**Kick-off: sight piece for KF40 vacuum lines**

Maintenance crews can't tell whether a pump foreline or drain holds condensate, oil or deposits without opening it. We will offer a short inline sight glass that clamps into a KF40 line, lying or upright. Plan on 2,000 a year.

**Targets**
- At least 45 mm of the line's length visible from all round. Narrow interruptions are acceptable.
- Clear bore of at least 30 mm throughout.
- Overall length 120 mm at most, mass 0.8 kg at most.
- Line pressure from 1e-5 mbar up to 4 bar gauge. Above atmosphere, customers fit outer rings on the KF joints.
- The piece's own gas load at room temperature stays below 1e-6 mbar l/s.
- 0 to 100 °C, indoors, continuous duty. Contents are air, nitrogen, water and mineral pump oil.
- Pipework may bend it with 10 N m. This must not load the glass.
- A fitter can replace broken glass on site with hand tools.

**Interface at both ends: KF40, ISO 2861**
- Outside diameter 55 mm, rim 3 mm, clamping back 15 degrees.
- Centring recess 41.2 mm across and 2.5 mm deep.
- Neck behind the lip 44.5 mm at most.
- The customer's clamp needs 8 mm free behind each face.
- Clamps and centring rings are not in our supply.

**Cost**
Factory cost below EUR 60, tested and bagged.

**Means**
We are a vacuum fittings maker with CNC lathes and mills, TIG and orbital welding, a cleaning line, a clean assembly room and helium leak testing. Our regular suppliers cover castings, sheet metal, plastics and rubber mouldings, springs, technical glass and ceramics, forgings, wire parts, standard fasteners, plating and polishing.

# The design

## What the line does to it

I size for 5.2 bar, 1.3 times the working pressure. Taken over a 48 mm sealing diameter, the end thrust is 0.52 MPa × 1,810 mm² = 940 N. Full vacuum pushes the ends together with 180 N. The 10 N m from the pipework comes on top and must go round the glass. Heating from 20 to 100 °C makes steel grow more than glass, so something soft has to sit between them.

## Seeing in from all round

| Layout | Result |
|---|---|
| Steel body with two flat windows | Visible from two sides only |
| Glass tube fused to steel ends | Broken glass scraps the whole piece; bending passes through the glass |
| Glass tube in a slotted steel sleeve | Too heavy |
| Glass tube between two flanges, held by four rods | Chosen |

The sleeve would need a wall of about 10 mm to take M6 threads. On a 63.5 mm circle, 54 mm long and half cut away, it weighs 0.43 kg. Rods and inner nuts weigh 0.07 kg. The sleeve takes the unit from 0.66 to about 1.0 kg, over the limit.

Each flange is 27.5 mm high: a 6.5 mm disc, a 12 mm dome nut, 8 mm for the clamp and 1 mm spare. The length limit then leaves 65 mm between the discs, and the view needs 45. I take 54, for 109 mm overall.

## A glass tube that varies by 1.4 mm

Drawn borosilicate tube of 45 × 5 mm has a 35 mm bore, flush with the flanges. Its tolerances are ±0.7 on diameter and ±0.4 on wall, so the bore can fall to 44.3 − 10.8 = 33.5 mm. A 40 mm tube with the same wall and tolerances could fall to 28.5 and miss the target.

Hoop stress at the bore is 0.52 × (22.5² + 17.5²)/(22.5² − 17.5²) = 2.1 MPa. I allow 7.

An O-ring round the glass is the obvious seal. The diameter tolerance changes its gap by 0.7 mm, which is 20% of a 3.5 mm cord, so the squeeze can't be held. The length can be ground to ±0.05 mm, so I seal on the ends.

## One seal that also keeps glass off steel

The seal has an L section. Its 5 mm flat leg lies between the end of the glass and the floor of a recess in the flange. Its thin collar grips the outside of the glass.

- Floor to floor is 54 + 2 × 6.8 = 67.6 mm. Less 60 mm of glass, that leaves 3.8 mm a seal: 24% squeeze.
- With all tolerances at their worst, the squeeze runs from 20 to 28%.
- The collar's 44.2 mm bore still grips the smallest tube. On the largest it stretches to 47.8 mm across, which enters the 48 mm recess.
- The leg's bore is 38.5 mm, so it can bulge inwards. I estimate 36.5 mm when squeezed, clear of the flange's 35 mm bore.

The rubber is FKM at 60 Shore A. It withstands pump oil and 100 °C. I estimate 5e-7 mbar l/s through the pair; silicone would pass about a hundred times as much and miss the gas limit. I estimate 1,100 N to squeeze the seals. Over 384 mm² of contact that is 2.9 MPa, well above line pressure.

## Setting the squeeze

The discs need a metal stop, or the fitter's wrench decides the squeeze.

| Stop | Result |
|---|---|
| Shouldered rods | Turned from thicker bar, 8,000 a year; gap fixed for good |
| Standard M6 nut inside each disc | Chosen: bought part, set with a gauge to 54 ±0.1 |

The cost aim settles this. The inner nuts also let the gap be reset for a batch of seals or glass outside its limits. A dome nut outside pinches the disc against each inner nut, which keeps the setting.

Each rod carries (940 + 1,100)/4 = 510 N. Bending adds at most 10 N m / 63.5 mm = 157 N. Together that is 33 MPa in the M6 thread's 20.1 mm². Tightening to 4 N m with paste pinches the disc with about 4 N m / (0.15 × 6 mm) = 4.4 kN, so the working load doesn't open the joint. It also puts 4,400/20.1 = 219 MPa, plus torsion, on the thread between the two nuts. Annealed 304 yields at about 205, so the rods must be of cold-drawn wire to class 70, which yields at 450; the parts list doesn't ask for that yet. Bending stretches a rod by 157 × 54/(22 × 200,000) = 0.002 mm, which the seals don't notice.

The rods sit close in. A dome nut's corners clear the 51 mm hub by 0.48 mm, and a 6.4 mm hole lets the rod shift by only 0.2.

## Keeping tools out and splinters in

Between bare rods a dropped tool could reach the glass, and at 4 bar the splinters would fly at whoever is looking in. So a clear polycarbonate tube of 51 × 1.2 mm stands round the glass, inside the rods.

- Its 48.6 mm bore passes over the seals, and its outside clears the inner nuts whichever way their corners point.
- It stands 1.8 mm off the glass. Over that distance 5.2 bar brings a 5 mm thick splinter, at 11.2 kg/m², to about √(2 × 520,000 × 0.0018/11.2) = 13 m/s.
- Should it have to hold the whole pressure, its hoop stress is 0.52 × 48.6/(2 × 1.2) = 10.5 MPa. Polycarbonate yields at about 60, and above 30 at 100 °C.
- Each end sits in a step 1.5 mm deep round the recess, which leaves splinters no straight way out and the disc 5 mm thick there. The guard is 0.8 mm short of the steps' floors, as it grows 0.2 mm more than the steel.

## Making 4,000 flanges

The lip, neck, hub, disc and recess are one piece, so no weld lies in the vacuum wall. Turned from 74 mm bar, each flange would lose the ring outside its 55 mm lip: 1,925 mm² × 21 mm, or 0.32 kg. That is 1.3 t of stainless a year, so I start from a stepped forging.

| Piece | Count | Material | Process | What it asks of the shape |
|---|---|---|---|---|
| End flange | 2 | Stainless steel 304 | Forged, turned from both ends, drilled, polished, passivated | Machining stock all over; neck cut on the lathe |
| Glass tube | 1 | Borosilicate glass 3.3 | Cut from drawn tube, annealed, ends ground | Stock section, plain cylinder, 0.3 mm bevels |
| Splinter guard | 1 | Polycarbonate, clear | Cut from extruded tube, ends bevelled | Plain cylinder with one wall thickness |
| Glass seal | 2 | FKM rubber | Compression moulded | Parting line at the top of the heel, off the sealing faces |
| Tie rod | 4 | Stainless steel 304 | Cut from wire, pointed, threads rolled | 5.3 mm middle, the size of the rolling blank |
| Hexagon nut, ISO 4032 M6 | 8 | Stainless steel 304 | Bought | Open-spanner access |
| Dome nut, DIN 1587 M6 | 8 | Stainless steel 304 | Bought | Rod tip 1.2 mm off its floor |

## Closing it without chipping the glass

1. Paste the threads, run two hexagon nuts onto each rod and gauge them to 54 mm, evenly from the tips.
2. Pass the rods through the first flange. Bring each dome nut in from the side, because the KF lip overhangs it, and tighten to 4 N m.
3. Stretch a seal over each end of the glass, in full view, and press the set into the flange. Slide the guard over it, into its step.
4. Lower the second flange. It stands 2.4 mm off its stops, and 3.6 mm of each rod shows, enough to start the dome nuts.
5. Draw it down crosswise onto the inner nuts, hold these and tighten to 4 N m. Check the gap at all four rods: a guard that misses the upper step holds the disc 0.7 mm off.
6. Helium leak test, cap and bag.

To change the glass, a fitter removes four dome nuts at one end. The inner nuts there are then free to turn, so the gap is gauged again. A guard that has caught splinters is renewed too.

## Check against the brief

| Target | Verdict |
|---|---|
| 45 mm visible | Met: 54 mm between the discs, through the clear guard; rods and inner nuts interrupt it in four places |
| Bore 30 mm | Met: 33.5 mm with the worst tube |
| Length 120 mm | Met: 109 mm |
| Mass 0.8 kg | Met: 0.66 kg with the guard |
| KF40 face, 8 mm for the clamp | Met: 55 mm lip, 3 mm rim, 15 degree back, 41.2 × 2.5 mm recess, 38 mm neck, 9.0 mm to the dome nuts |
| 1e-5 mbar to 4 bar | To be tested; glass at 2.1 MPa for 5.2 bar |
| Gas load 1e-6 mbar l/s | To be tested; estimate 5e-7 through the seals, with outgassing still to be added |
| 0 to 100 °C, contents | To be tested; each seal follows about 0.04 mm of differential growth |
| 10 N m bending | To be tested; rods at 33 MPa from the loads, 219 plus torsion where the nuts pinch, which needs class 70 |
| Glass replaced with hand tools | Met: open spanner, torque wrench with an open end and a gap gauge; new seals each time |
| EUR 60 | Not costed; to be added up from suppliers' prices and shop hours before release; served by forged blanks, rolled rods, stock tube and standard nuts |

Weak spots, of which I accept the last three; the first three stay open:

- The wall between recess and hub is 1.5 mm thick. Its mean stress is 2,040 N / 233 mm² = 9 MPa, plus 4 from bending. The disc also bends it locally; that stress has to be calculated, and the pressure test has to prove the wall.
- The guard has yet to prove that it holds the splinters. Before release, glass has to be broken inside it at 5.2 bar, cold and at 100 °C.
- The guard keeps light knocks off the glass, but a dropped tool can still bend it inwards and break the glass. Stopping a 0.3 kg spanner from 1 m within the 1.8 mm takes 2.9 J / 1.8 mm = 1,600 N, which I don't expect of a 1.2 mm wall. The guard must get a thicker wall, and the rods a wider circle to make room for it; both have still to be sized. The splinter test then has to include a blow through the guard.
- The squeeze depends on eight nuts set by hand.
- The nuts stand too close to the hub for a socket.
- Seals are renewed at each opening, and ketones attack them and the guard.

design.py (build123d, millimetres) builds the pieces and their assembly, and ends with product, the parts list, where each made piece names the folder of its shop programs. Its other words: bodies: what moves as one, the first standing still; order: each copy with the way it comes from, and how far; part_of: the larger machine; yearly: how many are made in a year; spec: the ratings, loads, sizes and flows of such a product.

FILE: design.py
"""KF40 inline sight glass: a guarded glass tube on two FKM seals, between two flanges that four rods tie together."""
from math import cos, radians, sin, tan

from build123d import *


# KF40 face, ISO 2861
LIP_D = 55
LIP_RIM = 3
LIP_ANGLE = 15
RING_SEAT_D = 41.2
RING_SEAT_DEPTH = 2.5

# End flange; heights from the disc's inner face
FLANGE_H = 27.5
DISC_D = 74
DISC_T = 6.5
HUB_D = 51
HUB_TOP = 10.5
CONE_TOP = 14
NECK_D = 38
NECK_FILLET = 1.6
BORE_D = 35
GLASS_SEAT_D = 48
GLASS_SEAT_DEPTH = 6.8  # +-0.03, turned with the inner face
SEAT_LEAD_IN = 0.8  # depth of the mouth's chamfer, which eases the seal in
GUARD_SEAT_D = 51.5  # keeps the guard off the hex nuts, whichever way their corners point
GUARD_SEAT_DEPTH = 1.5
CORNER_R = 0.4
EDGE_BREAK = 0.3
LIP_ROOT = FLANGE_H - LIP_RIM - (LIP_D - NECK_D) / 2 * tan(radians(LIP_ANGLE))

# Rod pattern
DISC_GAP = 54  # +-0.1 over the two hex nuts of each rod, the stops for the discs
ROD_COUNT = 4
ROD_CIRCLE_D = 63.5
ROD_HOLE_D = 6.4  # ISO 273 fine, so that the corners of a dome nut always clear the hub
ROD_ANGLES = [radians(360 / ROD_COUNT * n) for n in range(ROD_COUNT)]

# Glass tube, ISO 3585
GLASS_D = 45  # stock tube, +-0.7
GLASS_WALL = 5  # its bore runs flush with the flanges'
GLASS_L = 60  # ground to +-0.05; enters each seat by 3
GLASS_BEVEL = 0.3  # spares the seals

# Glass seal; it stands in the assembly as moulded, and overlaps glass and seat where they squeeze it
SEAL_BORE_D = 38.5  # squeezed, it bulges nearly to the bore of glass and flange
SEAL_T = 5  # +-0.1; the glass squeezes it to 3.8, by 24%
SEAL_HEEL_D = GLASS_SEAT_D + 0.4  # grips the seat
SEAL_HEEL_H = 1.5
SEAL_HEEL_CHAMFER = 0.8  # clears the corner of the seat
SEAL_TAPER_TOP = 4
SEAL_COLLAR_BORE_D = 44.2  # grips and centres the glass
SEAL_COLLAR_D = 46.4  # 47.8 when stretched on the largest tube, still free in the seat
SEAL_LEAD_IN = 0.5  # guides the collar onto the glass

# Splinter guard
GUARD_D = 51  # +-0.2
GUARD_WALL = 1.2  # leaves a bore that passes over the seals
GUARD_L = 56.2  # +-0.1; 0.8 short of the floors of its seats, so that heat never clamps it

# Tie rod, M6 x 1 rolled at both ends
THREAD_D = 6
THREAD_PITCH = 1
THREAD_L = 27
SHANK_D = 5.3  # the rolling blank, within the pitch diameter of ISO 965 class 6g
ROD_PROUD = 6  # enters the dome nut by one diameter and stays 1.2 off its floor
TIP_D = 4.6  # pointed for rolling
TIP_L = 0.7
ROD_L = DISC_GAP + 2 * (DISC_T + ROD_PROUD)

# Nuts, ISO 4032 M6 and DIN 1587 M6
NUT_AF = 10
NUT_CHAMFER_ANGLE = 30
NUT_H = 5.2
NUT_MOUTH_D = 6.75
DOME_HEX_H = 4.8
DOME_D = 9.5
DOME_H = 12
DOME_THREAD_L = 7.2


def corners(sketch, *places):
    """The corners of a half section at the given (diameter, height) places."""
    return [sketch.vertices().sort_by_distance((d / 2, h, 0))[0] for d, h in places]


def make_end_flange():
    disc = [(DISC_D, 0), (DISC_D, DISC_T)]
    hub_foot, hub_top = (HUB_D, DISC_T), (HUB_D, HUB_TOP)
    neck = [(NECK_D, CONE_TOP), (NECK_D, LIP_ROOT)]
    lip = [(LIP_D, FLANGE_H - LIP_RIM), (LIP_D, FLANGE_H)]
    ring_mouth, ring_floor = (RING_SEAT_D, FLANGE_H), (RING_SEAT_D, FLANGE_H - RING_SEAT_DEPTH)
    bore = [(BORE_D, FLANGE_H - RING_SEAT_DEPTH), (BORE_D, GLASS_SEAT_DEPTH)]
    seat_floor = (GLASS_SEAT_D, GLASS_SEAT_DEPTH)
    seat_mouth = [(GLASS_SEAT_D, GUARD_SEAT_DEPTH + SEAT_LEAD_IN), (GLASS_SEAT_D + 2 * EDGE_BREAK, GUARD_SEAT_DEPTH)]
    guard_floor, guard_mouth = (GUARD_SEAT_D, GUARD_SEAT_DEPTH), (GUARD_SEAT_D, 0)
    outline = [*disc, hub_foot, hub_top, *neck, *lip, ring_mouth, ring_floor, *bore, seat_floor, *seat_mouth,
               guard_floor, guard_mouth]
    with BuildPart() as flange:
        with BuildSketch(Plane.XZ) as section:
            Polygon(*[(d / 2, h) for d, h in outline], align=None)
            fillet(corners(section, *neck), NECK_FILLET)
            fillet(corners(section, hub_foot, ring_floor, seat_floor), CORNER_R)
            chamfer(corners(section, *disc, *lip, ring_mouth, *bore, guard_mouth), EDGE_BREAK)
        revolve(axis=Axis.Z)
        with Locations(Plane.YX, Plane.XY.offset(DISC_T)), PolarLocations(ROD_CIRCLE_D / 2, ROD_COUNT):
            CounterSinkHole(ROD_HOLE_D / 2, ROD_HOLE_D / 2 + EDGE_BREAK, DISC_T, 90)
    return flange.part


def make_glass_tube():
    with BuildPart() as tube:
        with BuildSketch():
            Circle(GLASS_D / 2)
            Circle(GLASS_D / 2 - GLASS_WALL, mode=Mode.SUBTRACT)
        extrude(amount=GLASS_L / 2, both=True)
        chamfer(tube.edges().filter_by(GeomType.CIRCLE), GLASS_BEVEL)
    return tube.part


def make_glass_seal():
    # L section: the flat leg seals the end of the glass, the collar keeps it off the steel
    heel = (SEAL_HEEL_D, 0)
    collar_mouth, collar_foot = (SEAL_COLLAR_BORE_D, GLASS_SEAT_DEPTH), (SEAL_COLLAR_BORE_D, SEAL_T)
    outline = [(SEAL_BORE_D, 0), heel, (SEAL_HEEL_D, SEAL_HEEL_H), (SEAL_COLLAR_D, SEAL_TAPER_TOP),
               (SEAL_COLLAR_D, GLASS_SEAT_DEPTH), collar_mouth, collar_foot, (SEAL_BORE_D, SEAL_T)]
    with BuildPart() as seal:
        with BuildSketch(Plane.XZ) as section:
            Polygon(*[(d / 2, h) for d, h in outline], align=None)
            chamfer(corners(section, heel), SEAL_HEEL_CHAMFER)
            chamfer(corners(section, collar_mouth), SEAL_LEAD_IN)
            fillet(corners(section, collar_foot), GLASS_BEVEL)
        revolve(axis=Axis.Z)
    return seal.part


def make_splinter_guard():
    with BuildPart() as guard:
        with BuildSketch():
            Circle(GUARD_D / 2)
            Circle(GUARD_D / 2 - GUARD_WALL, mode=Mode.SUBTRACT)
        extrude(amount=GUARD_L)
        chamfer(guard.edges().filter_by(GeomType.CIRCLE), EDGE_BREAK)
    return guard.part


def make_tie_rod():
    tip, thread_end = ROD_L / 2, ROD_L / 2 - THREAD_L
    with BuildPart() as rod:
        with BuildSketch(Plane.XZ):
            Polygon((0, 0), (SHANK_D / 2, 0), (SHANK_D / 2, thread_end), (THREAD_D / 2, thread_end),
                    (THREAD_D / 2, tip - TIP_L), (TIP_D / 2, tip), (0, tip), align=None)
        revolve(axis=Axis.Z)
        mirror(about=Plane.XY)
    return rod.part


def hexagon(height):
    """A nut's body, its corners chamfered at both faces."""
    flat = NUT_AF / 2
    with BuildPart() as body:
        with BuildSketch():
            RegularPolygon(flat, 6, major_radius=False)
        extrude(amount=height)
        with BuildSketch(Plane.XZ):
            Polygon((0, 0), (flat, 0), (flat + height / 2 / tan(radians(NUT_CHAMFER_ANGLE)), height / 2),
                    (flat, height), (0, height), align=None)
        revolve(axis=Axis.Z, mode=Mode.INTERSECT)
    return body.part


def make_hex_nut():
    with BuildPart() as nut:
        add(hexagon(NUT_H))
        with Locations(Plane.YX, Plane.XY.offset(NUT_H)):
            CounterSinkHole(THREAD_D / 2, NUT_MOUTH_D / 2, NUT_H, 90)
    return nut.part


def make_dome_nut():
    with BuildPart() as nut:
        add(hexagon(DOME_HEX_H))
        with BuildSketch(Plane.XZ):
            SlotOverall(2 * DOME_H, DOME_D, rotation=90)
            Rectangle(DOME_D, DOME_H, align=Align.MIN, mode=Mode.INTERSECT)
        revolve(axis=Axis.Z)
        with BuildSketch():
            Circle(THREAD_D / 2)
        extrude(amount=DOME_THREAD_L, mode=Mode.SUBTRACT)
    return nut.part


AXIS_Z = DISC_D / 2
FACE_X = DISC_GAP / 2 + FLANGE_H

if __name__ == "__main__":
    flange, glass, seal, guard = make_end_flange(), make_glass_tube(), make_glass_seal(), make_splinter_guard()
    rod, hex_nut, dome_nut = make_tie_rod(), make_hex_nut(), make_dome_nut()
    middle = Location((0, 0, AXIS_Z), (0, 90, 0))
    ends = [Rot(turn, 0, 0) * Pos(0, 0, DISC_GAP / 2) for turn in (180, 0)]
    holes = [hole * Rot(0, 0, 30) for hole in PolarLocations(ROD_CIRCLE_D / 2, ROD_COUNT)]  # a flat faces the hub
    assembly = Compound(children=[
        *[middle * end * flange for end in ends],  # End flange
        *[middle * end * Location((0, 0, GLASS_SEAT_DEPTH), (180, 0, 0)) * seal for end in ends],  # Glass seal
        middle * glass,  # Glass tube-1
        middle * Pos(0, 0, -DISC_GAP / 2 - GUARD_SEAT_DEPTH) * guard,  # Splinter guard-1
        *[middle * hole * rod for hole in holes],  # Tie rod
        *[middle * hole * end * Pos(0, 0, -NUT_H) * hex_nut for end in ends for hole in holes],  # Hex nut
        *[middle * hole * end * Pos(0, 0, DISC_T) * dome_nut for end in ends for hole in holes],  # Dome nut
    ])


def dome_nut_steps(first, side):
    """Each dome nut comes in from the side, behind the KF lip, and then runs onto its rod."""
    return [{"put": [f"Dome nut-{n}"],
             "path": [[side * (ROD_PROUD + THREAD_PITCH), 0, 0], [0, DISC_D * sin(a), -DISC_D * cos(a)]]}
            for n, a in enumerate(ROD_ANGLES, first)]


LEFT, RIGHT = [-1, 0, 0], [1, 0, 0]
RODS = range(1, ROD_COUNT + 1)
WETTED = ["End flange-1", "End flange-2", "Glass tube-1", "Glass seal-1", "Glass seal-2"]
RATED_BAR = 5.2  # gauge, with an outer ring on each KF40 joint

product = {
    "name": "KF40 inline sight glass",
    "yearly": 2000,
    "part_of": "vacuum line",
    "pieces": {
        "End flange": {"folder": "end_flange", "material": "stainless steel 304", "finish": "polished stainless steel"},
        "Glass tube": {"folder": "glass_tube", "material": "borosilicate glass 3.3", "finish": "clear"},
        "Splinter guard": {"folder": "splinter_guard", "material": "polycarbonate", "finish": "clear"},
        # A pale, mineral-filled, peroxide-cured FKM of 60 Shore A
        "Glass seal": {"folder": "glass_seal", "material": "rubber FKM", "finish": "#d9dad6 rubber"},
        "Tie rod": {"folder": "tie_rod", "material": "stainless steel 304", "finish": "stainless steel"},
        "Hex nut": {"bought": "ISO4032 M6", "material": "stainless steel 304", "finish": "stainless steel"},
        "Dome nut": {"bought": "DIN1587 M6", "material": "stainless steel 304", "finish": "polished stainless steel"},
    },
    "bodies": {"frame": ["End flange-1"]},
    # Threads and nut faces take anti-seize paste. The hex nuts are set to DISC_GAP with a gauge, evenly from the tips,
    # and are held while the dome nuts draw the discs onto them, crosswise, to 4 N m. The seals go onto the glass first.
    "order": [
        *[{"group": f"rod {n}", "steps": [
            {"put": [f"Tie rod-{n}"]},
            {"put": [f"Hex nut-{n}"], "from": LEFT, "travel": THREAD_L},
            {"put": [f"Hex nut-{n + ROD_COUNT}"], "from": RIGHT, "travel": THREAD_L}]} for n in RODS],
        {"put": ["End flange-1"]},
        *[{"put": [f"@rod {n}"], "from": RIGHT, "travel": ROD_L} for n in RODS],
        *dome_nut_steps(1, -1),
        {"group": "sealed glass", "steps": [
            {"put": ["Glass tube-1"]},
            {"put": ["Glass seal-1"], "from": LEFT, "travel": GLASS_SEAT_DEPTH},
            {"put": ["Glass seal-2"], "from": RIGHT, "travel": GLASS_SEAT_DEPTH}]},
        {"put": ["@sealed glass"], "from": RIGHT, "travel": ROD_L},
        {"put": ["Splinter guard-1"], "from": RIGHT, "travel": ROD_L},
        {"put": ["End flange-2"], "from": RIGHT, "travel": FLANGE_H},
        *dome_nut_steps(1 + ROD_COUNT, 1),
    ],
    "spec": {
        "size": [2 * FACE_X, DISC_D, DISC_D], "grams": 660,
        "mates": [["End flange-1", "KF40 flange", [-FACE_X, 0, AXIS_Z], LEFT],
                  ["End flange-2", "KF40 flange", [FACE_X, 0, AXIS_Z], RIGHT]],
        "vacuum": WETTED, "wetted": WETTED, "meets": ["air", "N2", "water"],
        "mbar": 1e-6, "bar": RATED_BAR, "bake_c": 120, "range_c": [-10, 120],
        "loads": [{"in": "Glass tube-1", "bar": RATED_BAR}],
        "flows": [{"of": "air", "bar": RATED_BAR, "bore": 34.8,
                   "in": [LIP_RIM - FACE_X, 0, AXIS_Z], "out": [FACE_X - LIP_RIM, 0, AXIS_Z]}],
    },
}
